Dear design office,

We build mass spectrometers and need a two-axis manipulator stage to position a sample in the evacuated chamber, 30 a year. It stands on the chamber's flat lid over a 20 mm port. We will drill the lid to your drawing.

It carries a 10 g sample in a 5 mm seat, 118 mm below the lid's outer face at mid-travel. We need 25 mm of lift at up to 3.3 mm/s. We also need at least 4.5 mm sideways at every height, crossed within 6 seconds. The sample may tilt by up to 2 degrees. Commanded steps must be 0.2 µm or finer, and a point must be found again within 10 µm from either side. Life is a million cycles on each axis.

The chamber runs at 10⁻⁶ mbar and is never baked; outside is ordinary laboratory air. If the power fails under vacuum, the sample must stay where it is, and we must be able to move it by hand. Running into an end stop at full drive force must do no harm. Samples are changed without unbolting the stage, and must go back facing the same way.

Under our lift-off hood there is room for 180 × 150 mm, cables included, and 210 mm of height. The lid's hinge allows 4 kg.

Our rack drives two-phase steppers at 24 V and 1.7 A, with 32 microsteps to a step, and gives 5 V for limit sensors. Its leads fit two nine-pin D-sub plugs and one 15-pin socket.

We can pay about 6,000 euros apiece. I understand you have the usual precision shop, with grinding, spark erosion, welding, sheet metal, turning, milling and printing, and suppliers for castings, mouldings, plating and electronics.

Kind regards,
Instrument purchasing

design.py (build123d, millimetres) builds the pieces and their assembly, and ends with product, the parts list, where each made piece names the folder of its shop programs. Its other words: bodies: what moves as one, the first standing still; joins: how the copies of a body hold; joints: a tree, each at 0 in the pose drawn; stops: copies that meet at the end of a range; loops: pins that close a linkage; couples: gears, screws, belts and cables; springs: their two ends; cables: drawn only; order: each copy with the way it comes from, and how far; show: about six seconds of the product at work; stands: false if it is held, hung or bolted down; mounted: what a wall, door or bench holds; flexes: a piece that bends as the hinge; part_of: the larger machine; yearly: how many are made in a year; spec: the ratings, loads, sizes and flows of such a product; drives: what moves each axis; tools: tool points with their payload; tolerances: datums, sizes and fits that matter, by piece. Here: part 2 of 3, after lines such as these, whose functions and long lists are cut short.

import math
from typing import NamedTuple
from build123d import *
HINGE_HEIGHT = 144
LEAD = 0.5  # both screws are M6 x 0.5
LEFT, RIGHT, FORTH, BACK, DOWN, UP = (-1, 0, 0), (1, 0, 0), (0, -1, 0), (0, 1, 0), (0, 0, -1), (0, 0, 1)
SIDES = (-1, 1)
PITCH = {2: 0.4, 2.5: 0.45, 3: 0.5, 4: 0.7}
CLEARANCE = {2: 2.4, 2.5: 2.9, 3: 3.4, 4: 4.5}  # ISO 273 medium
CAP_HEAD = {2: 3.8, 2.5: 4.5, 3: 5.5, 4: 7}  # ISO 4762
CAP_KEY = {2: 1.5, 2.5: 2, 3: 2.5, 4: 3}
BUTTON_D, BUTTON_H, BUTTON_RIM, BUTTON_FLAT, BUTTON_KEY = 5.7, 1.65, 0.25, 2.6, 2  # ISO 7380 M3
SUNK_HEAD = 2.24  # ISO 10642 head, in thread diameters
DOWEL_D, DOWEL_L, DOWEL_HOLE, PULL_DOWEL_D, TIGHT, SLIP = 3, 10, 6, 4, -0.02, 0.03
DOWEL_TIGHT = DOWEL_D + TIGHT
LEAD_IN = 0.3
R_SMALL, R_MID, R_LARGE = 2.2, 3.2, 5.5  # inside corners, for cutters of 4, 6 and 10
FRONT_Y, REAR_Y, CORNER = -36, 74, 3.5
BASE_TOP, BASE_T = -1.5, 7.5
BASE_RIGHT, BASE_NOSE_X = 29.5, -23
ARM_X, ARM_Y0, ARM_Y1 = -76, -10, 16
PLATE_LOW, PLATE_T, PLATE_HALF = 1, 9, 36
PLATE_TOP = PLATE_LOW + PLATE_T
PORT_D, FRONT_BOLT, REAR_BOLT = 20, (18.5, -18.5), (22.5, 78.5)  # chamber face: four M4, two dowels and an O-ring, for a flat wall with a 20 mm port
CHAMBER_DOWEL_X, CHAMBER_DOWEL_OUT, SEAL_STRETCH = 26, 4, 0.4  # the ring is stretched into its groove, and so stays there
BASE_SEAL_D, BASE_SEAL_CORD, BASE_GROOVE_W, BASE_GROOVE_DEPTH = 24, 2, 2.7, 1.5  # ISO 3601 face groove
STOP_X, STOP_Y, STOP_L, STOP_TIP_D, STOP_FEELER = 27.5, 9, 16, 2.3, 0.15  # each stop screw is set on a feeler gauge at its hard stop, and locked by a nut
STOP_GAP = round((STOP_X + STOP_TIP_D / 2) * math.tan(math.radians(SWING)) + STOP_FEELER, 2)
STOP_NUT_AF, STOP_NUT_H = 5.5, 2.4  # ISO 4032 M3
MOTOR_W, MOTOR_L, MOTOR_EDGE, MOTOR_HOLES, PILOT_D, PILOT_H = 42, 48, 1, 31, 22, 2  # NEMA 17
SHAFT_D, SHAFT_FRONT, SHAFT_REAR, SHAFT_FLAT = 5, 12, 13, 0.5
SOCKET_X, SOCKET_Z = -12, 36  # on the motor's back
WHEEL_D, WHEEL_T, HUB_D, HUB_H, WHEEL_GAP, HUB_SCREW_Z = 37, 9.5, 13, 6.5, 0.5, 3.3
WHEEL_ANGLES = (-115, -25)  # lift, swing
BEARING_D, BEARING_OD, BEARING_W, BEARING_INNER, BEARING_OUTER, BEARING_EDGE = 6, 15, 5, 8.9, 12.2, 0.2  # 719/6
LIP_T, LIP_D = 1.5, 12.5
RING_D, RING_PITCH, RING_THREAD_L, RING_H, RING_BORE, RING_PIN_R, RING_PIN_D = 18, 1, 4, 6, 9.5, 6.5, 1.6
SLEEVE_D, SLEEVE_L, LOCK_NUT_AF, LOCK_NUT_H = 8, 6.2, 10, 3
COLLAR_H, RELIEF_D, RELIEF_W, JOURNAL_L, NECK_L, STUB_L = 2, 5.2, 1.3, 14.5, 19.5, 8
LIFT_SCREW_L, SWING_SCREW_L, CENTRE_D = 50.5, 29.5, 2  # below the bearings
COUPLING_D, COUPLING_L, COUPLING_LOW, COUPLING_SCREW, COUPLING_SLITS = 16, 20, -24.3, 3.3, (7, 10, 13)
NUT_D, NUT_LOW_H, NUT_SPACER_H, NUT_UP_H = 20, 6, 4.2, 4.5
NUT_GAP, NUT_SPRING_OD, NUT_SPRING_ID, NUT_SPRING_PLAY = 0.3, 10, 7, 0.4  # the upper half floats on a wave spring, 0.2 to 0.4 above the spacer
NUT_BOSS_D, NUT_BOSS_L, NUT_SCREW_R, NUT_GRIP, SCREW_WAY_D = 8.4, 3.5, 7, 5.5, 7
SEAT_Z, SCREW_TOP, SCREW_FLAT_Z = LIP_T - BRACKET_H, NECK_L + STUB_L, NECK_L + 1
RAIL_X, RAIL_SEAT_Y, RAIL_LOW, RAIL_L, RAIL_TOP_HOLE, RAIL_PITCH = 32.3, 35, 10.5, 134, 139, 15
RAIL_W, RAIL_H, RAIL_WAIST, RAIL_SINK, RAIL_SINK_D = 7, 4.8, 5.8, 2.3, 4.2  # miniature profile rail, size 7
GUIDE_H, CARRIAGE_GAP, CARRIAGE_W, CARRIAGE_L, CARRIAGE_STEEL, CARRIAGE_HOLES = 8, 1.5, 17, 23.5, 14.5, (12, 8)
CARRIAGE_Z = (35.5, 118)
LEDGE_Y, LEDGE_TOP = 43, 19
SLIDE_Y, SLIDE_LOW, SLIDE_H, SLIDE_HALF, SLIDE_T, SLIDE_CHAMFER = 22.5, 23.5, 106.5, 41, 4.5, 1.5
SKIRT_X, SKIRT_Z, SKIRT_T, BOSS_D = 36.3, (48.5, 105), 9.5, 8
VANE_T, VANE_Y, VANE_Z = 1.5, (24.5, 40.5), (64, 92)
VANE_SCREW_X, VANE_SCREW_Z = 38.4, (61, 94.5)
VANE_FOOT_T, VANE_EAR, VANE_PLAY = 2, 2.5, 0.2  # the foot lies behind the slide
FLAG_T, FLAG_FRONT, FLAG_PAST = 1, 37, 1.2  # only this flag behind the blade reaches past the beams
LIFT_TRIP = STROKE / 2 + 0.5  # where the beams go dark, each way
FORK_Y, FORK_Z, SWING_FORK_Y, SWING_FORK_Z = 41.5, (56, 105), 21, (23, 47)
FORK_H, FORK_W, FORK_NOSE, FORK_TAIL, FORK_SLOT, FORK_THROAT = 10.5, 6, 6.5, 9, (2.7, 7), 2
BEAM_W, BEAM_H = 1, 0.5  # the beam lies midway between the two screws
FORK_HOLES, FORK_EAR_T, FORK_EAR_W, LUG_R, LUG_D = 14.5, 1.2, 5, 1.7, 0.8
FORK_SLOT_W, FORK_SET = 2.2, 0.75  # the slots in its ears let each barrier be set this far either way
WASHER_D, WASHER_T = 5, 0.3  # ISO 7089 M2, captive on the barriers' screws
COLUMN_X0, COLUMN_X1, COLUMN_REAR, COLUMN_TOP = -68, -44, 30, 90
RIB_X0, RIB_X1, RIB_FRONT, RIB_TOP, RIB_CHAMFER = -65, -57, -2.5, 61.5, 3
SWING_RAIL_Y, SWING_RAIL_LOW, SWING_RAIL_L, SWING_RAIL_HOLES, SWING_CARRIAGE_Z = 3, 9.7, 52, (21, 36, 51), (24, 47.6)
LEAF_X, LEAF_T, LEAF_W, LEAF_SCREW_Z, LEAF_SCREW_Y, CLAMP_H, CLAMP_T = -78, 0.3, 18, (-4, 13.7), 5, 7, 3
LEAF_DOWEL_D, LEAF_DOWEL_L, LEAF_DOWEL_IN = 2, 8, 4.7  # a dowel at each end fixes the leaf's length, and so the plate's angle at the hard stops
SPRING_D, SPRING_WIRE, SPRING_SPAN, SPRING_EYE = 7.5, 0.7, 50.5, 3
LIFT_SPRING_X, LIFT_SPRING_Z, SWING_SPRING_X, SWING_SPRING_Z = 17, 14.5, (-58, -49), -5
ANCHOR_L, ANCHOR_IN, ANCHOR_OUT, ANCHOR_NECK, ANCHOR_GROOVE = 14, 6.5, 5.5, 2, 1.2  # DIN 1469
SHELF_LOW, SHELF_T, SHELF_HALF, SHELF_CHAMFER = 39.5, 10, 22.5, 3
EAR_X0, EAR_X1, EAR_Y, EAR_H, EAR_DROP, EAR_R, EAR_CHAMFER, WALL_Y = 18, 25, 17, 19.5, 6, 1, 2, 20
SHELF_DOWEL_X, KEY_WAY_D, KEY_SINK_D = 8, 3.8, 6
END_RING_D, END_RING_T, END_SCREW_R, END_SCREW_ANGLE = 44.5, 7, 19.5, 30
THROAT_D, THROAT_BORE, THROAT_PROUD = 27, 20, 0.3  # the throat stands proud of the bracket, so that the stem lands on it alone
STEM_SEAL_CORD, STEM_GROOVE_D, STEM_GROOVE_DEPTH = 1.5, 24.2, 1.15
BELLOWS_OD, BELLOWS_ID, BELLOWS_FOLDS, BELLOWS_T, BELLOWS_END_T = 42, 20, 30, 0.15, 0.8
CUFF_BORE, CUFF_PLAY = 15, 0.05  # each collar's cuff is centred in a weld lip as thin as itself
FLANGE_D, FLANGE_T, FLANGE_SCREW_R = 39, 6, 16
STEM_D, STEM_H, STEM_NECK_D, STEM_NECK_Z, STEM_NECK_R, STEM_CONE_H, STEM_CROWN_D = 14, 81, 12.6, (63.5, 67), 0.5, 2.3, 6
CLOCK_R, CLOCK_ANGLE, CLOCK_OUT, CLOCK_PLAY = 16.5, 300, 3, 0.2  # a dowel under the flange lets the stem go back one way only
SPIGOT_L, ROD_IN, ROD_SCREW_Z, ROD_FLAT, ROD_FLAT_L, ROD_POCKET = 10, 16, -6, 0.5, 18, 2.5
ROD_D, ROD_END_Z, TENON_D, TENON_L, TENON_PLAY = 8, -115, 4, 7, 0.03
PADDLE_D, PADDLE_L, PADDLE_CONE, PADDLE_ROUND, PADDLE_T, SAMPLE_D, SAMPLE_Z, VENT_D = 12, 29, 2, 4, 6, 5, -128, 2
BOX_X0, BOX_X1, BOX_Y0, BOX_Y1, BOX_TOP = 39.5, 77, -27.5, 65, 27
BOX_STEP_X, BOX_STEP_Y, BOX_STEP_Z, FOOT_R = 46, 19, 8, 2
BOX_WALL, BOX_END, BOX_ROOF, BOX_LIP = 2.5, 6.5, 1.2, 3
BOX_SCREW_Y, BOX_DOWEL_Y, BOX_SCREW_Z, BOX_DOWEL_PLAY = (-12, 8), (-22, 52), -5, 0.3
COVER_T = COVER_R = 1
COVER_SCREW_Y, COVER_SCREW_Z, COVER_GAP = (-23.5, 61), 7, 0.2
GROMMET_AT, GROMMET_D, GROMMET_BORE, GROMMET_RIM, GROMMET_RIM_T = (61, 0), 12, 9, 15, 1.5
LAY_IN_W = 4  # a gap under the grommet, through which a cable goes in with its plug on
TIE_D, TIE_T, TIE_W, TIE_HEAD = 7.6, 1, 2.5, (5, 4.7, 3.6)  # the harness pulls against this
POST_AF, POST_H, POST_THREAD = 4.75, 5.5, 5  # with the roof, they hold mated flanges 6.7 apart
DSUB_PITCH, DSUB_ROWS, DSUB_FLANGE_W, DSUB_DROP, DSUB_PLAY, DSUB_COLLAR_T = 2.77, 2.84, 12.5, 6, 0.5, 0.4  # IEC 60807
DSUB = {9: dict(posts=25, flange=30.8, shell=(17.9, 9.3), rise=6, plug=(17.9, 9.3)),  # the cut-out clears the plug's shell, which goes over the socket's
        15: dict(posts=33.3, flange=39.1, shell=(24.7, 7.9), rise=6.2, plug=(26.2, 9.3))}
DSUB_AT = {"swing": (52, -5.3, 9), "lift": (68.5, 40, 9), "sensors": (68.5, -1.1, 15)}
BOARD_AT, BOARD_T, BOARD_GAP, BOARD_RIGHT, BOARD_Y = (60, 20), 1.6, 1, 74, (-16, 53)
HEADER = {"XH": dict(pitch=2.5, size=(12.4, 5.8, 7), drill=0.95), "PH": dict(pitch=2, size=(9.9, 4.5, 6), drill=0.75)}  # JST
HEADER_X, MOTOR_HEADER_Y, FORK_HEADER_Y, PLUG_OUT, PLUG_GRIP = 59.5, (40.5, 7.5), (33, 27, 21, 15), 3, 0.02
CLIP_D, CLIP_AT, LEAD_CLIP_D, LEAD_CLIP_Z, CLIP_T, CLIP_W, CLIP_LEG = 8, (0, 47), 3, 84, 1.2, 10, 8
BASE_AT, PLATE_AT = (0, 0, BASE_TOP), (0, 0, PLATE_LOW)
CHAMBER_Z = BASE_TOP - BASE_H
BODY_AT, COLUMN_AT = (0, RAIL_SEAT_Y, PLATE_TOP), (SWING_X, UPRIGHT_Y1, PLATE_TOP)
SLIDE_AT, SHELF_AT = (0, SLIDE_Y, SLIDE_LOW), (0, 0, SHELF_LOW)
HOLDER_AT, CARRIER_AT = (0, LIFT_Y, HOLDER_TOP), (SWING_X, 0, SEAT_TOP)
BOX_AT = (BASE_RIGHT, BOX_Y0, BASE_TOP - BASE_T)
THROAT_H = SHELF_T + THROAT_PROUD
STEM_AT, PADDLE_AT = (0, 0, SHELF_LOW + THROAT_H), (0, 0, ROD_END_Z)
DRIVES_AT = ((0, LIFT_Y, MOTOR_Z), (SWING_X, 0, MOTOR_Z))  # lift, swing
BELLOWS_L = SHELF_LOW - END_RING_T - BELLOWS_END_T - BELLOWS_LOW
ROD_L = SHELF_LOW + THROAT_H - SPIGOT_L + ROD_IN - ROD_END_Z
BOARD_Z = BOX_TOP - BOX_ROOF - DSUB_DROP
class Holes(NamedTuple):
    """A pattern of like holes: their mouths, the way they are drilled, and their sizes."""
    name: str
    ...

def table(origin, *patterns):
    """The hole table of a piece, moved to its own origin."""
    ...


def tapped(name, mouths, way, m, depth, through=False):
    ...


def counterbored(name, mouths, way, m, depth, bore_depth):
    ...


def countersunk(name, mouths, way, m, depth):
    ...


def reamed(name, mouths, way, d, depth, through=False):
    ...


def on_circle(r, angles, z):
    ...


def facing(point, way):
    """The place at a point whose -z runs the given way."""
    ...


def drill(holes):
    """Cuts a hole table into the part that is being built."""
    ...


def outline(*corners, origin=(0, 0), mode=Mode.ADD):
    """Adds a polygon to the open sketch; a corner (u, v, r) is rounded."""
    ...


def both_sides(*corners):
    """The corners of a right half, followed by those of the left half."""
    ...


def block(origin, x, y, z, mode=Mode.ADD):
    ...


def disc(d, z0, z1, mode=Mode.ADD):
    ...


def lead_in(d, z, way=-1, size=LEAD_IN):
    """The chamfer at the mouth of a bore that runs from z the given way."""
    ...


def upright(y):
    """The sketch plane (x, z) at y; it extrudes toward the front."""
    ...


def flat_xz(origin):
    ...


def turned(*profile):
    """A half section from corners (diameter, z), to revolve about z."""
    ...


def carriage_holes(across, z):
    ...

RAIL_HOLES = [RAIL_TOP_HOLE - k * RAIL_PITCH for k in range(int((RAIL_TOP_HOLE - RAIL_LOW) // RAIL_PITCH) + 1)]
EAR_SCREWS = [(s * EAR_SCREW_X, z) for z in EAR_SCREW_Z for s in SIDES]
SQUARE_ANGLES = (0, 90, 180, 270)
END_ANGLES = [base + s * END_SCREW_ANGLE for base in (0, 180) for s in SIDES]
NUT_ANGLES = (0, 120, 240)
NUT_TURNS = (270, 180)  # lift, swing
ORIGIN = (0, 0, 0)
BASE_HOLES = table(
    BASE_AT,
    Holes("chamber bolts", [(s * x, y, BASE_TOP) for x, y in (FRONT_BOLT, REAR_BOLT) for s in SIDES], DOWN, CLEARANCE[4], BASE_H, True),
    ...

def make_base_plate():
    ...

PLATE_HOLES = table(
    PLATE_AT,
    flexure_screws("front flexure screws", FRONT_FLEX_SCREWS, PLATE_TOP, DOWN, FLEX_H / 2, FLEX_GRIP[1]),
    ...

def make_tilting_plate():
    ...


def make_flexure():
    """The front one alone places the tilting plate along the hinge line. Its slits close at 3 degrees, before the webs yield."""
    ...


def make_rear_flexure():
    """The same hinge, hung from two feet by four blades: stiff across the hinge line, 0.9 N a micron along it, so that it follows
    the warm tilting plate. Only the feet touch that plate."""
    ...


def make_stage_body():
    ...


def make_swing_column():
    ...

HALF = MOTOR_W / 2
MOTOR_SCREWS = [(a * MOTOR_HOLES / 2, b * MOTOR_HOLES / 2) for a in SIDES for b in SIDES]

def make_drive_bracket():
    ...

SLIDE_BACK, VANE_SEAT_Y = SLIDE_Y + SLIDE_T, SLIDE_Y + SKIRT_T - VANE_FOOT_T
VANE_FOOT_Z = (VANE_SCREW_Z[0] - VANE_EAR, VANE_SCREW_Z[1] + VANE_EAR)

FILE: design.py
SHELF_HOLES = table(
    SHELF_AT,
    counterbored("ring screws", on_circle(END_SCREW_R, END_ANGLES, SHELF_LOW + SHELF_T), DOWN, 3, SHELF_T, 3.5),
    Holes("stem screws", on_circle(FLANGE_SCREW_R, SQUARE_ANGLES, SHELF_LOW), UP, CLEARANCE[2.5], SHELF_T, True),
    Holes("key ways", [(s * FRONT_BOLT[0], FRONT_BOLT[1], SHELF_LOW + SHELF_T) for s in SIDES], DOWN, KEY_WAY_D, SHELF_T, True, sink_d=KEY_SINK_D),
    Holes("slide screws", [(x, SLIDE_Y, z) for x, z in EAR_SCREWS], FORTH, CLEARANCE[3], SLIDE_Y - EAR_Y, True),
    reamed("dowels", [(s * SHELF_DOWEL_X, SLIDE_Y, SHELF_LOW + SHELF_T / 2) for s in SIDES], FORTH, DOWEL_TIGHT, DOWEL_HOLE + 1),
    reamed("stem dowel", on_circle(CLOCK_R, [CLOCK_ANGLE], SHELF_LOW + SHELF_T), DOWN, DOWEL_TIGHT, DOWEL_L - CLOCK_OUT + 1),
)
SHELF_BORE = THROAT_D + 0.1


def make_flange_bracket():
    with BuildPart() as bracket:
        with BuildSketch():
            outline(*both_sides((SHELF_HALF - SHELF_CHAMFER, -SHELF_HALF), (SHELF_HALF, SHELF_CHAMFER - SHELF_HALF), (SHELF_HALF, EAR_Y, R_SMALL), (EAR_X1, EAR_Y), (EAR_X1, SLIDE_Y)))
        extrude(amount=SHELF_T)
        with BuildSketch():
            outline(*both_sides((EAR_X0 + EAR_Y - WALL_Y, WALL_Y, R_SMALL), (EAR_X0, EAR_Y, EAR_R), (EAR_X1, EAR_Y), (EAR_X1, SLIDE_Y)))
        extrude(amount=EAR_H)
        chamfer(bracket.edges().filter_by(Axis.Y).group_by(Axis.Z)[-1].filter_by(lambda e: math.isclose(abs(e.center().X), EAR_X1)), EAR_CHAMFER)
        for s in SIDES:
            block(ORIGIN, (s * EAR_X0, s * EAR_X1), (EAR_Y, SLIDE_Y), (-EAR_DROP, 0))
        disc(SHELF_BORE, 0, SHELF_T, Mode.SUBTRACT)
        lead_in(SHELF_BORE, 0, 1)
        drill(SHELF_HOLES)
    return bracket.part


def d_shape(length, width, r=2.5):
    """The outline of a D-sub shell: long side toward -x, flanks at 10 degrees."""
    lean = math.tan(math.radians(10))
    long = length / 2 + r * (1 / math.tan(math.radians(40)) - 1)
    outline((-width / 2, -long, r), (width / 2, width * lean - long, r), (width / 2, long - width * lean, r), (-width / 2, long, r))


BOX_LOW, BOX_INNER_X, BOX_SEAT_X = BASE_TOP - BASE_T, BOX_X0 + BOX_WALL, BOX_X1 - COVER_T
POSTS = [(x, y + s * DSUB[pins]["posts"] / 2, BOX_TOP) for x, y, pins in DSUB_AT.values() for s in SIDES]
BOX_HOLES = table(
    BOX_AT,
    Holes("jack posts", POSTS, DOWN, 3.2, BOX_ROOF, True),
    counterbored("base screws", [(BOX_INNER_X, y, BOX_SCREW_Z) for y in BOX_SCREW_Y], LEFT, 3, BOX_INNER_X - BASE_RIGHT, 3.8),
    tapped("cover screws", [(BOX_SEAT_X, y, COVER_SCREW_Z) for y in COVER_SCREW_Y], LEFT, 3, 7.5),
    Holes("dowels", [(BASE_RIGHT, y, BOX_SCREW_Z) for y in BOX_DOWEL_Y], RIGHT, DOWEL_D + BOX_DOWEL_PLAY, DOWEL_HOLE),
    Holes("grommet", [(GROMMET_AT[0], BOX_Y1, GROMMET_AT[1])], FORTH, GROMMET_D, BOX_END, True),
)
BOX_BEVEL = 1


def make_connector_box():
    ceiling, lip, floor = BOX_TOP - BOX_ROOF, BOX_TOP - BOX_LIP, BOX_LOW + COVER_T
    near, far = BOX_Y0 + BOX_END, BOX_Y1 - BOX_END
    room = [(BOX_STEP_X + BOX_WALL, far, R_LARGE), (BOX_STEP_X + BOX_WALL, BOX_STEP_Y - BOX_WALL), (BOX_INNER_X, BOX_STEP_Y - BOX_WALL, R_LARGE), (BOX_INNER_X, near, R_LARGE)]
    with BuildPart() as box:
        with BuildSketch(upright(BOX_Y1 - BOX_Y0)):
            outline((BASE_RIGHT, BOX_LOW), (BOX_INNER_X, BOX_LOW), (BOX_INNER_X, floor), (BOX_SEAT_X - BOX_BEVEL, floor), (BOX_SEAT_X, floor + BOX_BEVEL), (BOX_SEAT_X, lip),
                    (BOX_X1, lip), (BOX_X1, BOX_TOP), (BOX_X0, BOX_TOP), (BOX_X0, BASE_TOP, FOOT_R), (BASE_RIGHT, BASE_TOP), origin=flat_xz(BOX_AT))
        extrude(amount=BOX_Y1 - BOX_Y0)
        with BuildSketch(Plane.XY.offset(BOX_STEP_Z - BOX_LOW)):
            outline((BOX_X0, BOX_STEP_Y), (BOX_STEP_X, BOX_STEP_Y, R_LARGE), (BOX_STEP_X, BOX_Y1), (BOX_X0, BOX_Y1), origin=BOX_AT)
        extrude(amount=BOX_TOP - BOX_STEP_Z, mode=Mode.SUBTRACT)
        with BuildSketch():
            outline(*room, (BOX_X1, near), (BOX_X1, far), origin=BOX_AT)
        extrude(amount=lip - BOX_LOW, mode=Mode.SUBTRACT)
        with BuildSketch():
            outline(*room, (BOX_X1 - BOX_ROOF, near, R_MID), (BOX_X1 - BOX_ROOF, far, R_MID), origin=BOX_AT)
        extrude(amount=ceiling - BOX_LOW, mode=Mode.SUBTRACT)
        with BuildSketch(Plane.XY.offset(BOX_TOP - BOX_LOW)):
            for x, y, pins in DSUB_AT.values():
                with Locations((x - BASE_RIGHT, y - BOX_Y0)):
                    d_shape(*[size + 2 * DSUB_PLAY for size in DSUB[pins]["plug"]], 2.5 + DSUB_PLAY)
        extrude(amount=-BOX_ROOF, mode=Mode.SUBTRACT)
        block(BOX_AT, [GROMMET_AT[0] + s * LAY_IN_W / 2 for s in SIDES], (far, BOX_Y1), (floor, GROMMET_AT[1]), Mode.SUBTRACT)
        drill(BOX_HOLES)
    return box.part


COVER_AT = (BOX_X1, BOX_Y0, BOX_LOW)
COVER_L, COVER_H, COVER_W = BOX_Y1 - BOX_Y0, BOX_TOP - BOX_LIP - COVER_GAP - BOX_LOW, BOX_X1 - BOX_INNER_X - COVER_GAP
COVER_HOLES = table(COVER_AT, Holes("screws", [(BOX_X1, y, COVER_SCREW_Z) for y in COVER_SCREW_Y], LEFT, CLEARANCE[3], COVER_T, True))


def make_box_cover():
    with BuildPart() as cover:
        with BuildSketch(upright(COVER_L)):
            outline((0, 0, COVER_R + COVER_T), (0, COVER_H), (-COVER_T, COVER_H), (-COVER_T, COVER_T, COVER_R), (-COVER_W, COVER_T), (-COVER_W, 0))
        extrude(amount=COVER_L)
        drill(COVER_HOLES)
    return cover.part


# The flat pieces of the link lie in their own xy: x runs up, y to the back.
LEAF_SPAN = LEAF_SCREW_Z[1] - LEAF_SCREW_Z[0]
LEAF_HOLES = [(a * LEAF_SPAN / 2, b * LEAF_SCREW_Y) for a in SIDES for b in SIDES]
LEAF_DOWEL_HOLES = table(ORIGIN, reamed("dowels", [(s * LEAF_SPAN / 2, 0, LEAF_T) for s in SIDES], DOWN, LEAF_DOWEL_D + SLIP, LEAF_T, True))
CLAMP_HOLES = table(
    ORIGIN,
    countersunk("screws", [(0, s * LEAF_SCREW_Y, CLAMP_T) for s in SIDES], DOWN, 2.5, CLAMP_T),
    Holes("dowel's way", [(0, 0, CLAMP_T)], DOWN, CLEARANCE[LEAF_DOWEL_D], CLAMP_T, True),
)
SPACER_T = ARM_X - LEAF_X


def make_leaf():
    with BuildPart() as leaf:
        with BuildSketch():
            Rectangle(LEAF_SPAN + CLAMP_H, LEAF_W)
            with Locations(*LEAF_HOLES):
                Circle(CLEARANCE[2.5] / 2, mode=Mode.SUBTRACT)
        extrude(amount=LEAF_T)
        drill(LEAF_DOWEL_HOLES)
    return leaf.part


def make_leaf_clamp():
    with BuildPart() as clamp:
        with BuildSketch():
            Rectangle(CLAMP_H, LEAF_W)
        extrude(amount=CLAMP_T)
        drill(CLAMP_HOLES)
    return clamp.part


def make_leaf_spacer():
    with BuildPart() as spacer:
        with BuildSketch():
            Rectangle(CLAMP_H, LEAF_W)
            with GridLocations(1, 2 * LEAF_SCREW_Y, 1, 2):
                Circle(CLEARANCE[2.5] / 2, mode=Mode.SUBTRACT)
            Circle(CLEARANCE[LEAF_DOWEL_D] / 2, mode=Mode.SUBTRACT)
        extrude(amount=SPACER_T)
    return spacer.part


VANE_AT = (SLIDE_HALF, VANE_SEAT_Y, VANE_Z[0])
VANE_HOLES = table(VANE_AT, Holes("screws", [(VANE_SCREW_X, VANE_SEAT_Y + VANE_FOOT_T, z) for z in VANE_SCREW_Z], FORTH, CLEARANCE[2], VANE_FOOT_T, True))
FLAG_Y, FLAG_Z = (FLAG_FRONT, FORK_Y + FLAG_PAST), (FORK_Z[0] + LIFT_TRIP, FORK_Z[1] - LIFT_TRIP)


def make_vane():
    """The blade lies against the slide's edge, the foot in the notch of its skirt; the flag cuts the beams."""
    with BuildPart() as vane:
        block(VANE_AT, (SLIDE_HALF, SLIDE_HALF + VANE_T), VANE_Y, VANE_Z)
        block(VANE_AT, (SLIDE_HALF - FLAG_T, SLIDE_HALF), FLAG_Y, FLAG_Z)
        block(VANE_AT, (SKIRT_X, SLIDE_HALF), (VANE_SEAT_Y, VANE_SEAT_Y + VANE_FOOT_T), VANE_FOOT_Z)
        drill(VANE_HOLES)
    return vane.part


def screw_profile(length):
    """A lead screw from its free end up; z = 0 is the shoulder under the bearings."""
    c, relief = LEAD, -COLLAR_H - RELIEF_W
    return [(BEARING_D - 2 * c, -length), (BEARING_D, c - length), (BEARING_D, relief), (RELIEF_D, relief), (RELIEF_D, -COLLAR_H), (SLEEVE_D, -COLLAR_H), (SLEEVE_D, 0),
            (BEARING_D, 0), (BEARING_D, NECK_L - c), (SHAFT_D, NECK_L), (SHAFT_D, SCREW_TOP - LEAD_IN), (SHAFT_D - 2 * LEAD_IN, SCREW_TOP)]


def lead_screw(length):
    with BuildPart() as screw:
        revolve(turned((0, CENTRE_D / 2 - length), (CENTRE_D, -length), *screw_profile(length), (CENTRE_D, SCREW_TOP), (0, SCREW_TOP - CENTRE_D / 2)), Axis.Z)
        block(ORIGIN, (-SHAFT_D, SHAFT_D), (SHAFT_D / 2 - SHAFT_FLAT, SHAFT_D), (SCREW_FLAT_Z, SCREW_TOP), Mode.SUBTRACT)
    return screw.part


def make_lift_screw():
    return lead_screw(LIFT_SCREW_L)


def make_swing_screw():
    return lead_screw(SWING_SCREW_L)


def nut_rim(height):
    """The rim of half a nut; z = 0 is its underside."""
    c = LEAD_IN
    return [(NUT_D - 2 * c, 0), (NUT_D, c), (NUT_D, height - c), (NUT_D - 2 * c, height)]


def nut_clearance_holes(height):
    return table(ORIGIN, Holes("screws", on_circle(NUT_SCREW_R, NUT_ANGLES, height), DOWN, CLEARANCE[2], height, True))


LOWER_NUT_PROFILE = [(NUT_BOSS_D - 2 * LEAD_IN, -NUT_BOSS_L), (NUT_BOSS_D, LEAD_IN - NUT_BOSS_L), (NUT_BOSS_D, 0), *nut_rim(NUT_LOW_H)]
UPPER_NUT_PROFILE = nut_rim(NUT_UP_H)
LOWER_NUT_HOLES, UPPER_NUT_HOLES = nut_clearance_holes(NUT_LOW_H), nut_clearance_holes(NUT_UP_H)
NUT_SPACER_HOLES = table(ORIGIN, tapped("screws", on_circle(NUT_SCREW_R, NUT_ANGLES, NUT_SPACER_H), DOWN, 2, NUT_SPACER_H, True))


def make_lower_nut():
    """It carries the load, and is clamped between its seat and the spacer."""
    with BuildPart() as nut:
        revolve(turned((BEARING_D, -NUT_BOSS_L), *LOWER_NUT_PROFILE, (BEARING_D, NUT_LOW_H)), Axis.Z)
        drill(LOWER_NUT_HOLES)
    return nut.part


def make_upper_nut():
    """It slides on the ends of the three screws, which keep it from turning, and so finds the thread's phase and follows wear.
    The spring's 35 N keep the lower half on one flank: against it act 15 N at most, of the vented bellows or the swing's preload."""
    with BuildPart() as nut:
        revolve(turned((BEARING_D, 0), *UPPER_NUT_PROFILE, (BEARING_D, NUT_UP_H)), Axis.Z)
        drill(UPPER_NUT_HOLES)
    return nut.part


def make_nut_spacer():
    """It houses the spring and takes the three screws."""
    with BuildPart() as spacer:
        disc(NUT_D, 0, NUT_SPACER_H)
        disc(NUT_SPRING_OD, 0, NUT_SPACER_H, Mode.SUBTRACT)
        chamfer(spacer.edges().filter_by(GeomType.CIRCLE), LEAD_IN)
        drill(NUT_SPACER_HOLES)
    return spacer.part


RING_HOLES = table(ORIGIN, Holes("spanner holes", on_circle(RING_PIN_R, (0, 180), RING_H), DOWN, RING_PIN_D, 2.5))
RING_NOSE_D, RING_RELIEF = BEARING_OD - 0.2, 1
RING_PROFILE = [(RING_NOSE_D, 0), (RING_NOSE_D, RING_H - RING_THREAD_L), (RING_D - 1.2, RING_H - RING_THREAD_L), (RING_D, RING_H - RING_THREAD_L + 0.6), (RING_D, RING_H - 0.6), (RING_D - 1.2, RING_H)]


def make_bearing_ring():
    """M18 x 1; its nose clamps the outer rings."""
    with BuildPart() as ring:
        revolve(turned((LIP_D, 0), *RING_PROFILE, (RING_BORE, RING_H), (RING_BORE, RING_RELIEF), (LIP_D, RING_RELIEF)), Axis.Z)
        drill(RING_HOLES)
    return ring.part


SLEEVE_BORE = BEARING_D + 0.1


def make_bearing_sleeve():
    with BuildPart() as sleeve:
        disc(SLEEVE_D, 0, SLEEVE_L)
        disc(SLEEVE_BORE, 0, SLEEVE_L, Mode.SUBTRACT)
    return sleeve.part


WHEEL_BORE, WHEEL_EDGE = SHAFT_D + 0.03, 0.4
WHEEL_HOLES = table(ORIGIN, *[tapped(f"set screw {k}", [(-way[0] * HUB_D / 2, -way[1] * HUB_D / 2, HUB_SCREW_Z)], way, 3, HUB_D / 2, True) for k, way in ((1, LEFT), (2, BACK))])
WHEEL_PROFILE = [(HUB_D - 2 * WHEEL_EDGE, 0), (HUB_D, WHEEL_EDGE), (HUB_D, HUB_H), (WHEEL_D - 2 * WHEEL_EDGE, HUB_H), (WHEEL_D, HUB_H + WHEEL_EDGE),
                 (WHEEL_D, HUB_H + WHEEL_T - WHEEL_EDGE), (WHEEL_D - 2 * WHEEL_EDGE, HUB_H + WHEEL_T)]


def make_handwheel():
    with BuildPart() as wheel:
        revolve(turned((WHEEL_BORE, 0), *WHEEL_PROFILE, (WHEEL_BORE, HUB_H + WHEEL_T)), Axis.Z)
        lead_in(WHEEL_BORE, 0, 1)
        drill(WHEEL_HOLES)
    return wheel.part


LOWER_RING_HOLES = table(ORIGIN, tapped("base screws", on_circle(END_SCREW_R, SQUARE_ANGLES, 0), UP, 3, 4))
LOWER_RING_PROFILE = [(END_RING_D - 2 * LEAD_IN, 0), (END_RING_D, LEAD_IN), (END_RING_D, END_RING_T)]
CUFF_D = CUFF_BORE + 2 * BELLOWS_END_T
WELD_LIP_D, WELD_LIP_Z = CUFF_D + CUFF_PLAY, END_RING_T - BELLOWS_END_T
LOWER_RING_BORE = [(PORT_D, 0), (PORT_D, WELD_LIP_Z), (WELD_LIP_D, WELD_LIP_Z), (WELD_LIP_D, END_RING_T)]


def make_lower_ring():
    with BuildPart() as ring:
        revolve(turned(*LOWER_RING_PROFILE, *LOWER_RING_BORE[::-1]), Axis.Z)
        drill(LOWER_RING_HOLES)
    return ring.part


UPPER_RING_HOLES = table(
    ORIGIN,
    tapped("bracket screws", on_circle(END_SCREW_R, END_ANGLES, 0), DOWN, 3, 4.3),
    tapped("stem screws", on_circle(FLANGE_SCREW_R, SQUARE_ANGLES, 0), DOWN, 2.5, 4.7),
)
UPPER_RING_PROFILE = [(END_RING_D, -END_RING_T), (END_RING_D, 0), (THROAT_D, 0), (THROAT_D, THROAT_H - LEAD_IN), (THROAT_D - 2 * LEAD_IN, THROAT_H)]
UPPER_RING_BORE = [(STEM_GROOVE_D, THROAT_H), (STEM_GROOVE_D, THROAT_H - STEM_GROOVE_DEPTH), (THROAT_BORE, THROAT_H - STEM_GROOVE_DEPTH),
                   (THROAT_BORE, -WELD_LIP_Z), (WELD_LIP_D, -WELD_LIP_Z), (WELD_LIP_D, -END_RING_T)]


def make_upper_ring():
    with BuildPart() as ring:
        revolve(turned(*UPPER_RING_PROFILE, *UPPER_RING_BORE), Axis.Z)
        drill(UPPER_RING_HOLES)
    return ring.part


SPIGOT_D, ROD_SEAT_D = THROAT_BORE - 0.08, ROD_D + 0.03
STEM_HOLES = table(
    ORIGIN,
    countersunk("flange screws", on_circle(FLANGE_SCREW_R, SQUARE_ANGLES, FLANGE_T), DOWN, 2.5, FLANGE_T),  # no counterbore reaches past the stem
    tapped("rod screw", [(0, SPIGOT_D / 2, ROD_SCREW_Z)], FORTH, 3, SPIGOT_D / 2, True),
    Holes("dowel", on_circle(CLOCK_R, [CLOCK_ANGLE], 0), UP, DOWEL_D + CLOCK_PLAY, CLOCK_OUT + 0.5),
)
STEM_FOOT = [(SPIGOT_D - 2, -SPIGOT_L), (SPIGOT_D, 1 - SPIGOT_L), (SPIGOT_D, 0), (FLANGE_D, 0), (FLANGE_D, FLANGE_T - LEAD_IN)]
STEM_SHANK = [(FLANGE_D - 2 * LEAD_IN, FLANGE_T), (STEM_D, FLANGE_T), (STEM_D, STEM_NECK_Z[0]), (STEM_NECK_D, STEM_NECK_Z[0]), (STEM_NECK_D, STEM_NECK_Z[1]),
              (STEM_D, STEM_NECK_Z[1]), (STEM_D, STEM_H - STEM_CONE_H), (STEM_CROWN_D, STEM_H)]

def make_stem():
    with BuildPart() as stem:
        revolve(turned((0, -SPIGOT_L), *STEM_FOOT, *STEM_SHANK, (0, STEM_H)), Axis.Z)
        fillet(stem.edges().filter_by(GeomType.CIRCLE).filter_by(lambda e: math.isclose(2 * e.radius, STEM_NECK_D)), STEM_NECK_R)
        disc(ROD_SEAT_D, -SPIGOT_L, ROD_IN - SPIGOT_L, Mode.SUBTRACT)
        lead_in(ROD_SEAT_D, -SPIGOT_L, 1)
        drill(STEM_HOLES)
    return stem.part


ROD_TENON = [(TENON_D - 0.6, -TENON_L), (TENON_D - TENON_PLAY, 0.6 - TENON_L), (TENON_D - TENON_PLAY, 0), (ROD_D, 0)]
ROD_HOLES = table(PADDLE_AT, Holes("pocket", [(0, ROD_D / 2, STEM_AT[2] + ROD_SCREW_Z)], FORTH, CLEARANCE[3], ROD_POCKET))


def make_rod():
    """Ground bar; the flat vents the stem's blind hole. The set screw stands 2 deep in the pocket, and the throat round the spigot
    lets it back out by 0.5 only, so the rod cannot drop."""
    with BuildPart() as rod:
        revolve(turned((0, -TENON_L), *ROD_TENON, (ROD_D, ROD_L - 0.5), (ROD_D - 1, ROD_L), (0, ROD_L)), Axis.Z)
        block(ORIGIN, (-ROD_D, ROD_D), (ROD_D / 2 - ROD_FLAT, ROD_D), (ROD_L - ROD_FLAT_L, ROD_L), Mode.SUBTRACT)
        drill(ROD_HOLES)
    return rod.part


PADDLE_HOLES = table(PADDLE_AT, Holes("sample hole", [(0, -PADDLE_T / 2, SAMPLE_Z)], BACK, SAMPLE_D, PADDLE_T, True))
PADDLE_PROFILE = [(PADDLE_D, -PADDLE_L), (PADDLE_D, -PADDLE_CONE), (ROD_D, 0)]


def make_paddle():
    with BuildPart() as paddle:
        revolve(turned((0, -PADDLE_L), *PADDLE_PROFILE, (0, 0)), Axis.Z)
        for s in SIDES:
            block(ORIGIN, (-PADDLE_D, PADDLE_D), (s * PADDLE_T / 2, s * PADDLE_D), (-PADDLE_L, -PADDLE_ROUND), Mode.SUBTRACT)
        disc(TENON_D, 0, -TENON_L - 1, Mode.SUBTRACT)
        disc(VENT_D, 0, SAMPLE_Z - ROD_END_Z, Mode.SUBTRACT)
        lead_in(TENON_D, 0)
        drill(PADDLE_HOLES)
    return paddle.part


def dsub_pins(pins):
    """(x, y) of a D-sub's contacts: the long row, then the short one."""
    rows = ((-DSUB_ROWS / 2, pins // 2 + 1), (DSUB_ROWS / 2, pins // 2))
    return [(x, (k - (count - 1) / 2) * DSUB_PITCH) for x, count in rows for k in range(count)]


def header_pins(kind):
    return [((k - 1.5) * HEADER[kind]["pitch"], 0) for k in range(4)]


def on_board(x, y):
    """The board lies face down: a place in the box, in the board's own xy."""
    return x - BOARD_AT[0], BOARD_AT[1] - y


HEADERS = [("XH", y) for y in MOTOR_HEADER_Y] + [("PH", y) for y in FORK_HEADER_Y]
BOARD_OUTLINE = [on_board(*corner) for corner in (
    (BOX_STEP_X + 1, BOARD_Y[0]), (BOARD_RIGHT, BOARD_Y[0]), (BOARD_RIGHT, BOARD_Y[1]), (BOX_STEP_X + BOX_WALL + BOARD_GAP, BOARD_Y[1]),
    (BOX_STEP_X + BOX_WALL + BOARD_GAP, MOTOR_HEADER_Y[1]), (BOX_STEP_X + 1, MOTOR_HEADER_Y[1] - BOX_WALL))]
DSUB_DRILL = 1


def make_board():
    with BuildPart() as board:
        with BuildSketch():
            outline(*BOARD_OUTLINE)
            with Locations(*[on_board(x + u, y + v) for x, y, pins in DSUB_AT.values() for u, v in dsub_pins(pins)]):
                Circle(DSUB_DRILL / 2, mode=Mode.SUBTRACT)
            for kind, y in HEADERS:
                with Locations(*[on_board(HEADER_X + u, y) for u, _ in header_pins(kind)]):
                    Circle(HEADER[kind]["drill"] / 2, mode=Mode.SUBTRACT)
        extrude(amount=BOARD_T)
    return board.part


# ---------------------------------------------------------------- bought parts

def hex_socket(key, top, depth):
    with BuildSketch(Plane.XY.offset(top)) as socket:
        RegularPolygon(key / 2, 6, major_radius=False)
    extrude(socket.sketch, amount=-depth, mode=Mode.SUBTRACT)


def make_cap_screw(m, length):
    head, c = CAP_HEAD[m], 0.12 * m
    with BuildPart() as screw:
        revolve(turned((0, -length), (m - 2 * c, -length), (m, c - length), (m, 0), (head, 0), (head, 0.9 * m), (head - 0.16 * m, m), (0, m)), Axis.Z)
        hex_socket(CAP_KEY[m], m, 0.55 * m)
    return screw.part


def make_washer_screw(length):
    """An M2 cap screw with its captive washer; z = 0 is the washer's underside."""
    cap_screw = make_cap_screw(2, length)
    with BuildPart() as screw:
        with Locations((0, 0, WASHER_T)):
            add(cap_screw)
        disc(WASHER_D, 0, WASHER_T)
    return screw.part


def make_button_screw(length, m=3):
    c, rim, flat = 0.12 * m, (BUTTON_D / 2, BUTTON_RIM), (BUTTON_FLAT / 2, BUTTON_H)
    with BuildPart() as screw:
        with BuildSketch(Plane.XZ):
            with BuildLine():
                Polyline(flat, (0, BUTTON_H), (0, -length), (m / 2 - c, -length), (m / 2, c - length), (m / 2, 0), (BUTTON_D / 2, 0), rim)
                RadiusArc(rim, flat, -BUTTON_D / 2)
            make_face()
        revolve(axis=Axis.Z)
        hex_socket(BUTTON_KEY, BUTTON_H, 0.35 * m)
    return screw.part


def make_sunk_screw(m, length):
    head, c = SUNK_HEAD * m, 0.1 * m
    with BuildPart() as screw:
        revolve(turned((0, -length), (m - 2 * c, -length), (m, c - length), (m, (m - head) / 2), (head, 0), (0, 0)), Axis.Z)
        hex_socket({2.5: 1.5, 3: 2}[m], 0, 0.44 * m)
    return screw.part


def make_set_screw(length, m=3):
    with BuildPart() as screw:
        revolve(turned((0, -length), (0.76 * m, -length), (m, 0.12 * m - length), (m, 0), (0, 0)), Axis.Z)
        hex_socket(m / 2, 0, m / 2)
    return screw.part


def make_dowel(d, length):
    with BuildPart() as dowel:
        disc(d, 0, length)
        chamfer(dowel.edges().filter_by(GeomType.CIRCLE), min(LEAD_IN, d / 10))
    return dowel.part


def make_pull_dowel():
    """An M3 screw draws it from the back; either drive then winds out upward, with slide, carrier and leaf in place."""
    with BuildPart() as dowel:
        add(make_dowel(PULL_DOWEL_D, DOWEL_L))
        disc(3 - PITCH[3], DOWEL_L, DOWEL_L - 6, Mode.SUBTRACT)
    return dowel.part


def hexagon_nut(d, af, height):
    outside, c = 1.2 * af, 0.08 * af
    with BuildPart() as nut:
        with BuildSketch():
            RegularPolygon(af / 2, 6, major_radius=False)
            Circle(d / 2, mode=Mode.SUBTRACT)
        extrude(amount=height)
        revolve(turned((0, 0), (af, 0), (outside, c), (outside, height - c), (af, height), (0, height)), Axis.Z, mode=Mode.INTERSECT)
    return nut.part


def make_lock_nut():
    return hexagon_nut(BEARING_D, LOCK_NUT_AF, LOCK_NUT_H)


def make_stop_nut():
    return hexagon_nut(3, STOP_NUT_AF, STOP_NUT_H)


def make_bearing_inner():
    with BuildPart() as ring:
        disc(BEARING_INNER, 0, BEARING_W)
        disc(BEARING_D, 0, BEARING_W, Mode.SUBTRACT)
        chamfer(ring.edges().filter_by(GeomType.CIRCLE).group_by(SortBy.RADIUS)[0], BEARING_EDGE)
    return ring.part


def make_bearing_outer():
    bore, inset = BEARING_INNER + 0.1, 0.3
    with BuildPart() as ring:
        revolve(turned((BEARING_OD, 0), (BEARING_OD, BEARING_W), (BEARING_OUTER, BEARING_W), (BEARING_OUTER, BEARING_W - inset), (bore, BEARING_W - inset), (bore, inset),
                       (BEARING_OUTER, inset), (BEARING_OUTER, 0)), Axis.Z)
        chamfer(ring.edges().filter_by(GeomType.CIRCLE).group_by(SortBy.RADIUS)[-1], BEARING_EDGE)
    return ring.part


def make_o_ring(bore, cord):
    with BuildPart() as ring:
        Torus((bore + cord) / 2, cord / 2)
    return ring.part


def header_shell(kind):
    """A shrouded header that stands on z = 0, with the slot that keys its plug."""
    length, width, height = HEADER[kind]["size"]
    with BuildPart() as shell:
        block(ORIGIN, (-length / 2, length / 2), (-width / 2, width / 2), (0, height))
        block(ORIGIN, (0.7 - length / 2, length / 2 - 0.7), (0.7 - width / 2, width / 2 - 0.7), (2, height), Mode.SUBTRACT)
        block(ORIGIN, (-1, 1), (0, width), (2, height), Mode.SUBTRACT)
    return shell.part


def make_header(kind):
    with BuildPart() as header:
        add(header_shell(kind))
        with Locations(*header_pins(kind)):
            disc(HEADER[kind]["drill"] - 0.1, 0, -3)
    return header.part


def make_plug(kind):
    """In its header's coordinates."""
    length, width, height = HEADER[kind]["size"]
    with BuildPart() as plug:
        block(ORIGIN, (0.7 - length / 2, length / 2 - 0.7), (0.7 - PLUG_GRIP - width / 2, width / 2 - 0.7 + PLUG_GRIP), (2, height + PLUG_OUT))
        block(ORIGIN, (-0.9, 0.9), (0, width / 2), (2, height + PLUG_OUT))
    return plug.part


SOCKET_Y = HALF + HEADER["XH"]["size"][1] / 2
MOTOR_SOCKET = Location((SOCKET_X, SOCKET_Y, SOCKET_Z + HEADER["XH"]["size"][2]), (0, 180, 0))


def make_motor_case():
    with BuildPart() as case:
        with BuildSketch():
            RectangleRounded(MOTOR_W, MOTOR_W, MOTOR_EDGE)
        extrude(amount=MOTOR_L)
        disc(PILOT_D, 0, -PILOT_H)
        disc(SHAFT_D + 0.1, -PILOT_H, MOTOR_L, Mode.SUBTRACT)
        with Locations(*MOTOR_SCREWS):
            disc(3, 0, 4.5, Mode.SUBTRACT)
        with Locations(MOTOR_SOCKET):
            add(header_shell("XH"))
    return case.part


def make_motor_shaft():
    with BuildPart() as shaft:
        disc(SHAFT_D, -SHAFT_FRONT, MOTOR_L + SHAFT_REAR)
        chamfer(shaft.edges().filter_by(GeomType.CIRCLE), LEAD_IN)
        block(ORIGIN, (-SHAFT_D, SHAFT_D), (SHAFT_D / 2 - SHAFT_FLAT, SHAFT_D), (-SHAFT_FRONT, -PILOT_H - 1), Mode.SUBTRACT)
    return shaft.part


COUPLING_SCREWS = [(0, COUPLING_D / 2, z) for z in (COUPLING_SCREW, COUPLING_L - COUPLING_SCREW)]


def make_coupling():
    with BuildPart() as coupling:
        disc(COUPLING_D, 0, COUPLING_L)
        chamfer(coupling.edges().filter_by(GeomType.CIRCLE), LEAD_IN)
        disc(SHAFT_D + 0.02, 0, COUPLING_L, Mode.SUBTRACT)
        for k, z in enumerate(COUPLING_SLITS):
            way = SIDES[k % 2]
            block(ORIGIN, (-COUPLING_D, COUPLING_D), (way * COUPLING_D, -way * 4), (z - 0.25, z + 0.25), Mode.SUBTRACT)
        drill(table(ORIGIN, Holes("set screws", COUPLING_SCREWS, FORTH, 3, COUPLING_D / 2)))
    return coupling.part


def rail_section(play):
    """A rail's section, grown by the play; its underside is y = 0 and its top looks to -y."""
    w, n, h = RAIL_W / 2 + play, RAIL_WAIST / 2 + play, RAIL_H
    outline(*both_sides((w, play), (w, -0.45 * h), (n, -0.58 * h), (n, -0.68 * h), (w, -0.8 * h), (w, -0.95 * h - play), (w - 0.05 * h, -h - play)))


def rail(low, length, holes):
    with BuildPart() as bar:
        with BuildSketch():
            rail_section(0)
        extrude(amount=length)
        drill(table((0, 0, low), Holes("screws", [(0, -RAIL_H, z) for z in holes], BACK, CLEARANCE[2], RAIL_H, True, bore_d=RAIL_SINK_D, bore_depth=RAIL_SINK)))
    return bar.part


def make_lift_rail():
    return rail(RAIL_LOW, RAIL_L, RAIL_HOLES)


def make_swing_rail():
    return rail(SWING_RAIL_LOW, SWING_RAIL_L, SWING_RAIL_HOLES)


CARRIAGE_THREADS = [(x, -GUIDE_H, z) for x, z in carriage_holes(0, 0)]


def make_carriage():
    with BuildPart() as carriage:
        with BuildSketch():
            outline(*both_sides((CARRIAGE_W / 2, -CARRIAGE_GAP), (CARRIAGE_W / 2, -GUIDE_H)))
            with BuildSketch(mode=Mode.SUBTRACT):
                rail_section(0.05)
        extrude(amount=CARRIAGE_STEEL / 2, both=True)
        drill(table(ORIGIN, Holes("screws", CARRIAGE_THREADS, BACK, 2, 2.5)))
    return carriage.part


def make_carriage_caps():
    with BuildPart() as caps:
        with BuildSketch(Plane.XY.offset(CARRIAGE_STEEL / 2), Plane.XY.offset(-CARRIAGE_L / 2)):
            outline(*both_sides((CARRIAGE_W / 2 - 0.2, -CARRIAGE_GAP - 0.2), (CARRIAGE_W / 2 - 0.2, 0.2 - GUIDE_H)))
            with BuildSketch(mode=Mode.SUBTRACT):
                rail_section(0.1)
        extrude(amount=(CARRIAGE_L - CARRIAGE_STEEL) / 2)
    return caps.part


def make_light_barrier():
    """It stands on x = 0, with its slot open toward -y."""
    with BuildPart() as fork:
        block(ORIGIN, (0, FORK_H), (-FORK_NOSE, FORK_TAIL), (-FORK_W / 2, FORK_W / 2))
        block(ORIGIN, FORK_SLOT, (-FORK_NOSE, FORK_THROAT), (-FORK_W, FORK_W), Mode.SUBTRACT)
        block(ORIGIN, (FORK_SLOT[0] - BEAM_H, FORK_SLOT[1] + BEAM_H), (-BEAM_W / 2, BEAM_W / 2), (-BEAM_H / 2, BEAM_H / 2), Mode.SUBTRACT)
        with BuildSketch(Plane.YZ):
            SlotCenterToCenter(FORK_HOLES + 2 * FORK_SET, FORK_EAR_W, rotation=90)
            with GridLocations(1, FORK_HOLES, 1, 2):
                SlotCenterToCenter(2 * FORK_SET, FORK_SLOT_W, rotation=90, mode=Mode.SUBTRACT)
        extrude(amount=FORK_EAR_T)
        for x in (LUG_D, FORK_H - LUG_D):  # solder lugs
            with BuildSketch(Plane.YZ.offset(x - LUG_D / 2)):
                with Locations(*[(FORK_TAIL, s * (FORK_W / 2 + LUG_R / 2)) for s in SIDES]):
                    Circle(LUG_R + LUG_D / 2)
                    Circle(LUG_R - LUG_D / 2, mode=Mode.SUBTRACT)
                    Rectangle(2 * LUG_R, 3 * LUG_R, align=(Align.MAX, Align.CENTER), mode=Mode.SUBTRACT)
            extrude(amount=LUG_D)
    return fork.part


def make_bellows():
    """Edge-welded diaphragms; the first and the last lie flat on the weld collars."""
    step, t = (BELLOWS_L - BELLOWS_T) / (2 * BELLOWS_FOLDS), BELLOWS_T
    folds = [(BELLOWS_ID if k % 2 else BELLOWS_OD - 1, t / 2 + k * step) for k in range(1, 2 * BELLOWS_FOLDS)]
    outer = [(d + (3 if d == BELLOWS_ID else 1), z) for d, z in folds]
    inner = [(d - (0 if d == BELLOWS_ID else 2), z) for d, z in reversed(folds)]
    with BuildPart() as bellows:
        revolve(turned((BELLOWS_OD, 0), (BELLOWS_OD, t), *outer, (BELLOWS_OD, BELLOWS_L - t), (BELLOWS_OD, BELLOWS_L), (BELLOWS_OD - 4, BELLOWS_L), *inner, (BELLOWS_OD - 4, 0)), Axis.Z)
    return bellows.part


def make_bellows_collar():
    """The end plate with which the bellows is sold; z = 0 lies on the bellows, and the cuff ends flush with the ring's weld lip."""
    with BuildPart() as collar:
        disc(BELLOWS_OD, 0, BELLOWS_END_T)
        disc(CUFF_D, 0, 2 * BELLOWS_END_T)
        disc(CUFF_BORE, 0, 2 * BELLOWS_END_T, Mode.SUBTRACT)
    return collar.part


def make_nut_spring():
    """At its working height."""
    with BuildPart() as spring:
        disc(NUT_SPRING_OD - NUT_SPRING_PLAY, 0, NUT_SPACER_H + NUT_GAP)
        disc(NUT_SPRING_ID + NUT_SPRING_PLAY, 0, NUT_SPACER_H + NUT_GAP, Mode.SUBTRACT)
    return spring.part


def make_anchor():
    """It enters its hole along -z."""
    g0, g1, top = ANCHOR_OUT - ANCHOR_GROOVE / 2, ANCHOR_OUT + ANCHOR_GROOVE / 2, ANCHOR_L - ANCHOR_IN
    with BuildPart() as pin:
        revolve(turned((0, -ANCHOR_IN), (DOWEL_D - 0.6, -ANCHOR_IN), (DOWEL_D, 0.6 - ANCHOR_IN), (DOWEL_D, g0), (ANCHOR_NECK, g0), (ANCHOR_NECK, g1), (DOWEL_D, g1),
                       (DOWEL_D, top - LEAD_IN), (DOWEL_D - 0.6, top), (0, top)), Axis.Z)
    return pin.part


def make_spring():
    """Its eyes hang on anchors at z = 0 and z = SPRING_SPAN."""
    inside = SPRING_D / 2 - SPRING_WIRE
    eye = inside - ANCHOR_NECK / 2
    with BuildPart() as spring:
        disc(SPRING_D, eye + SPRING_EYE, SPRING_SPAN - eye - SPRING_EYE)
        disc(2 * inside, 0, SPRING_SPAN, Mode.SUBTRACT)
        with BuildSketch(upright(SPRING_WIRE / 2)):
            with Locations((0, SPRING_SPAN / 2)):
                SlotCenterToCenter(SPRING_SPAN - 2 * eye, SPRING_D - 0.1, rotation=90)
                SlotCenterToCenter(SPRING_SPAN - 2 * eye, 2 * inside, rotation=90, mode=Mode.SUBTRACT)
                Rectangle(SPRING_D, SPRING_SPAN - 2 * (eye + SPRING_EYE), mode=Mode.SUBTRACT)
        extrude(amount=SPRING_WIRE)
    return spring.part


def dsub_collar(pins):
    """The rim of the insulator, which the two leaves of the flange hold between them."""
    with BuildSketch(Plane.XY.offset(DSUB_COLLAR_T / 2 - 0.5)) as collar:
        d_shape(*[v + 1 for v in DSUB[pins]["shell"]], 3)
    return collar.sketch


def make_dsub_shell(pins):
    """z = 0 is the face of the flange, which has two threaded bushes."""
    size = DSUB[pins]
    with BuildPart() as shell:
        with BuildSketch():
            RectangleRounded(DSUB_FLANGE_W, size["flange"], 1.5)
        extrude(amount=-1)
        with BuildSketch():
            d_shape(*size["shell"])
        extrude(amount=size["rise"])
        with BuildSketch():
            d_shape(*[v - 1 for v in size["shell"]], 2)
        extrude(amount=size["rise"], both=True, mode=Mode.SUBTRACT)
        extrude(dsub_collar(pins), amount=-DSUB_COLLAR_T, mode=Mode.SUBTRACT)
        with GridLocations(1, size["posts"], 1, 2):
            disc(5, 0, -4)
            disc(3, 0, -4, Mode.SUBTRACT)
    return shell.part


def make_dsub_insert(pins):
    """The insulator with its contacts: pins in the 9-way plug, sockets in the 15-way."""
    top = DSUB[pins]["rise"]
    face = top if pins == 15 else 0.5
    with BuildPart() as insert:
        with BuildSketch(Plane.XY.offset(-DSUB_DROP)):
            d_shape(*[v - 1 for v in DSUB[pins]["shell"]], 2)
        extrude(amount=DSUB_DROP + face)
        extrude(dsub_collar(pins), amount=-DSUB_COLLAR_T)
        with Locations(*dsub_pins(pins)):
            disc(DSUB_DRILL - 0.1, -DSUB_DROP, -DSUB_DROP - 3)
            if pins == 15:
                disc(1.2, face, face - 5, Mode.SUBTRACT)
            else:
                disc(1, face, top - 0.3)
    return insert.part


def make_jack_post():
    with BuildPart() as post:
        with BuildSketch():
            RegularPolygon(POST_AF / 2, 6, major_radius=False)
        extrude(amount=POST_H)
        disc(3, 0, -POST_THREAD)
        disc(2.8, POST_H, 1, Mode.SUBTRACT)
    return post.part


def make_cable_tie():
    """Closed round a bundle that runs along y."""
    length, width, height = TIE_HEAD
    with BuildPart() as tie:
        with BuildSketch(Plane.XZ):
            Circle(TIE_D / 2 + TIE_T)
            Circle(TIE_D / 2, mode=Mode.SUBTRACT)
        extrude(amount=TIE_W / 2, both=True)
        block(ORIGIN, (-length / 2, length / 2), (-width / 2, width / 2), (TIE_D / 2 + TIE_T / 2, TIE_D / 2 + TIE_T / 2 + height))
    return tie.part


def make_grommet():
    t = GROMMET_RIM_T
    with BuildPart() as grommet:
        revolve(turned((GROMMET_BORE, t), (GROMMET_RIM, t), (GROMMET_RIM, 0), (GROMMET_D, 0), (GROMMET_D, -BOX_END), (GROMMET_RIM - 1, -BOX_END),
                       (GROMMET_D - 1, -BOX_END - t), (GROMMET_BORE, -BOX_END - t)), Axis.Z)
    return grommet.part


def make_p_clip(d):
    """It lies on y = 0; the cables run along z."""
    centre, screw = d / 2 + CLIP_T, d / 2 + CLIP_LEG
    with BuildPart() as clip:
        with BuildSketch():
            with Locations((0, centre)):
                Circle(centre)
            outline((0, 0), (screw + CLIP_W / 2, 0), (screw + CLIP_W / 2, 2 * CLIP_T), (0, 2 * CLIP_T))
            with Locations((0, centre)):
                Circle(d / 2, mode=Mode.SUBTRACT)
        extrude(amount=CLIP_W / 2, both=True)
        drill(table(ORIGIN, Holes("screw", [(screw, 0, 0)], BACK, 4.4, 2 * CLIP_T)))
    return clip.part


# ---------------------------------------------------------------- assembly

def at(point, turn=ORIGIN):
    """The place of a point that is measured from the hinge."""
    return Location((point[0], point[1], point[2] + HINGE_HEIGHT), turn)


def seats(origin, holes, proud=0):
    """Where the screws or pins of a hole pattern sit: on the floor of the counterbore, or proud of the mouth."""
    place = origin if isinstance(origin, Location) else at(origin)
    return [place * facing(Vector(mouth) + Vector(holes.way) * (holes.bore_depth - proud), holes.way) for mouth in holes.mouths]


def rise(z, turn=0):
    return Location((0, 0, z), (0, 0, turn))


drives = [at(point) for point in DRIVES_AT]
wheels = [drive * rise(MOTOR_L + WHEEL_GAP, angle) for drive, angle in zip(drives, WHEEL_ANGLES)]
nuts = [at(point, (0, 0, turn)) for point, turn in zip((HOLDER_AT, CARRIER_AT), NUT_TURNS)]
bearings = [drive * rise(SEAT_Z + k * BEARING_W) for drive in drives for k in (0, 1)]
lift_carriages = [at((s * RAIL_X, RAIL_SEAT_Y, z)) for s in SIDES for z in CARRIAGE_Z]
swing_carriages = [at((RIB_X0, SWING_RAIL_Y, z), (0, 0, -90)) for z in SWING_CARRIAGE_Z]
forks = [at((PLATE_HALF, FORK_Y, z)) for z in FORK_Z] + [at((COLUMN_X0, SWING_FORK_Y, z), (0, 180, 0)) for z in SWING_FORK_Z]
clamps = [at((LEAF_X - LEAF_T, 0, z), (0, -90, 0)) for z in LEAF_SCREW_Z]
springs = [(s * LIFT_SPRING_X, LEDGE_Y - ANCHOR_OUT, LIFT_SPRING_Z) for s in SIDES] + [(x, COLUMN_REAR + ANCHOR_OUT, SWING_SPRING_Z) for x in SWING_SPRING_X]
dsubs = {name: at((x, y, BOX_TOP - BOX_ROOF)) for name, (x, y, _) in DSUB_AT.items()}
headers = [at((HEADER_X, y, BOARD_Z - BOARD_T), (180, 0, 0)) for _, y in HEADERS]

if __name__ == "__main__":
    m2x4, m2x6, m2x8, m2x20 = (make_cap_screw(2, length) for length in (4, 6, 8, 20))
    m3x5, m3x10, m3x12, m3x16 = (make_cap_screw(3, length) for length in (5, 10, 12, 16))
    m4x8, m4x12, m4x14 = (make_cap_screw(4, length) for length in (8, 12, 14))
    washer_m2x5, button_m3x6, stop_nut, leaf_dowel = make_washer_screw(5), make_button_screw(6), make_stop_nut(), make_dowel(LEAF_DOWEL_D, LEAF_DOWEL_L)
    sunk_m25x8, sunk_m25x20, sunk_m3x10 = (make_sunk_screw(*size) for size in ((2.5, 8), (2.5, 20), (3, 10)))
    set_m3x3, set_m3x5, set_m3x8, stop_screw = (make_set_screw(length) for length in (3, 5, 8, STOP_L))
    dowel, pull_dowel, anchor, spring, fork, post = make_dowel(DOWEL_D, DOWEL_L), make_pull_dowel(), make_anchor(), make_spring(), make_light_barrier(), make_jack_post()
    bracket, case, shaft, coupling, wheel = make_drive_bracket(), make_motor_case(), make_motor_shaft(), make_coupling(), make_handwheel()
    inner, outer, ring, sleeve, lock_nut = make_bearing_inner(), make_bearing_outer(), make_bearing_ring(), make_bearing_sleeve(), make_lock_nut()
    lower_nut, nut_spacer, nut_spring, upper_nut, clamp = make_lower_nut(), make_nut_spacer(), make_nut_spring(), make_upper_nut(), make_leaf_clamp()
    lift_rail, carriage, caps, collar = make_lift_rail(), make_carriage(), make_carriage_caps(), make_bellows_collar()
    plug_shell, plug_insert = make_dsub_shell(9), make_dsub_insert(9)
    xh_header, xh_plug, ph_header, ph_plug = make_header("XH"), make_plug("XH"), make_header("PH"), make_plug("PH")
    rail_grip, on_flat = RAIL_H - RAIL_SINK, SHAFT_D / 2 - SHAFT_FLAT

    assembly = Compound(children=[
        at(BASE_AT) * make_base_plate(),  # Base plate-1
        *[place * m4x14 for place in seats(BASE_AT, BASE_HOLES["chamber bolts"])],  # Chamber bolt
        *[place * dowel for place in seats(BASE_AT, BASE_HOLES["chamber dowels"], CHAMBER_DOWEL_OUT - DOWEL_L)],  # Chamber dowel
        at((0, 0, CHAMBER_Z + BASE_GROOVE_DEPTH - BASE_SEAL_CORD / 2)) * make_o_ring(BASE_SEAL_D, BASE_SEAL_CORD),  # Chamber seal-1
        at(PLATE_AT) * make_tilting_plate(),  # Tilting plate-1
        at((0, FRONT_Y, 0)) * make_flexure(),  # Flexure-1
        at((0, REAR_Y, 0), (0, 0, 180)) * make_rear_flexure(),  # Rear flexure-1
        *[place * m3x5 for end in ("front", "rear") for place in seats(PLATE_AT, PLATE_HOLES[f"{end} flexure screws"])],  # Upper flexure screw
        *[place * button_m3x6 for place in seats(BASE_AT, BASE_HOLES["flexure screws"])],  # Lower flexure screw
        *[at((s * STOP_X, STOP_Y, BASE_TOP + STOP_GAP + STOP_L)) * stop_screw for s in SIDES],  # Stop screw
        *[at((s * STOP_X, STOP_Y, PLATE_TOP)) * stop_nut for s in SIDES],  # Stop nut
        at(BODY_AT) * make_stage_body(),  # Stage body-1
        at(COLUMN_AT) * make_swing_column(),  # Swing column-1
        *[place * m4x12 for place in seats(PLATE_AT, PLATE_HOLES["foot screws"])],  # Foot screw
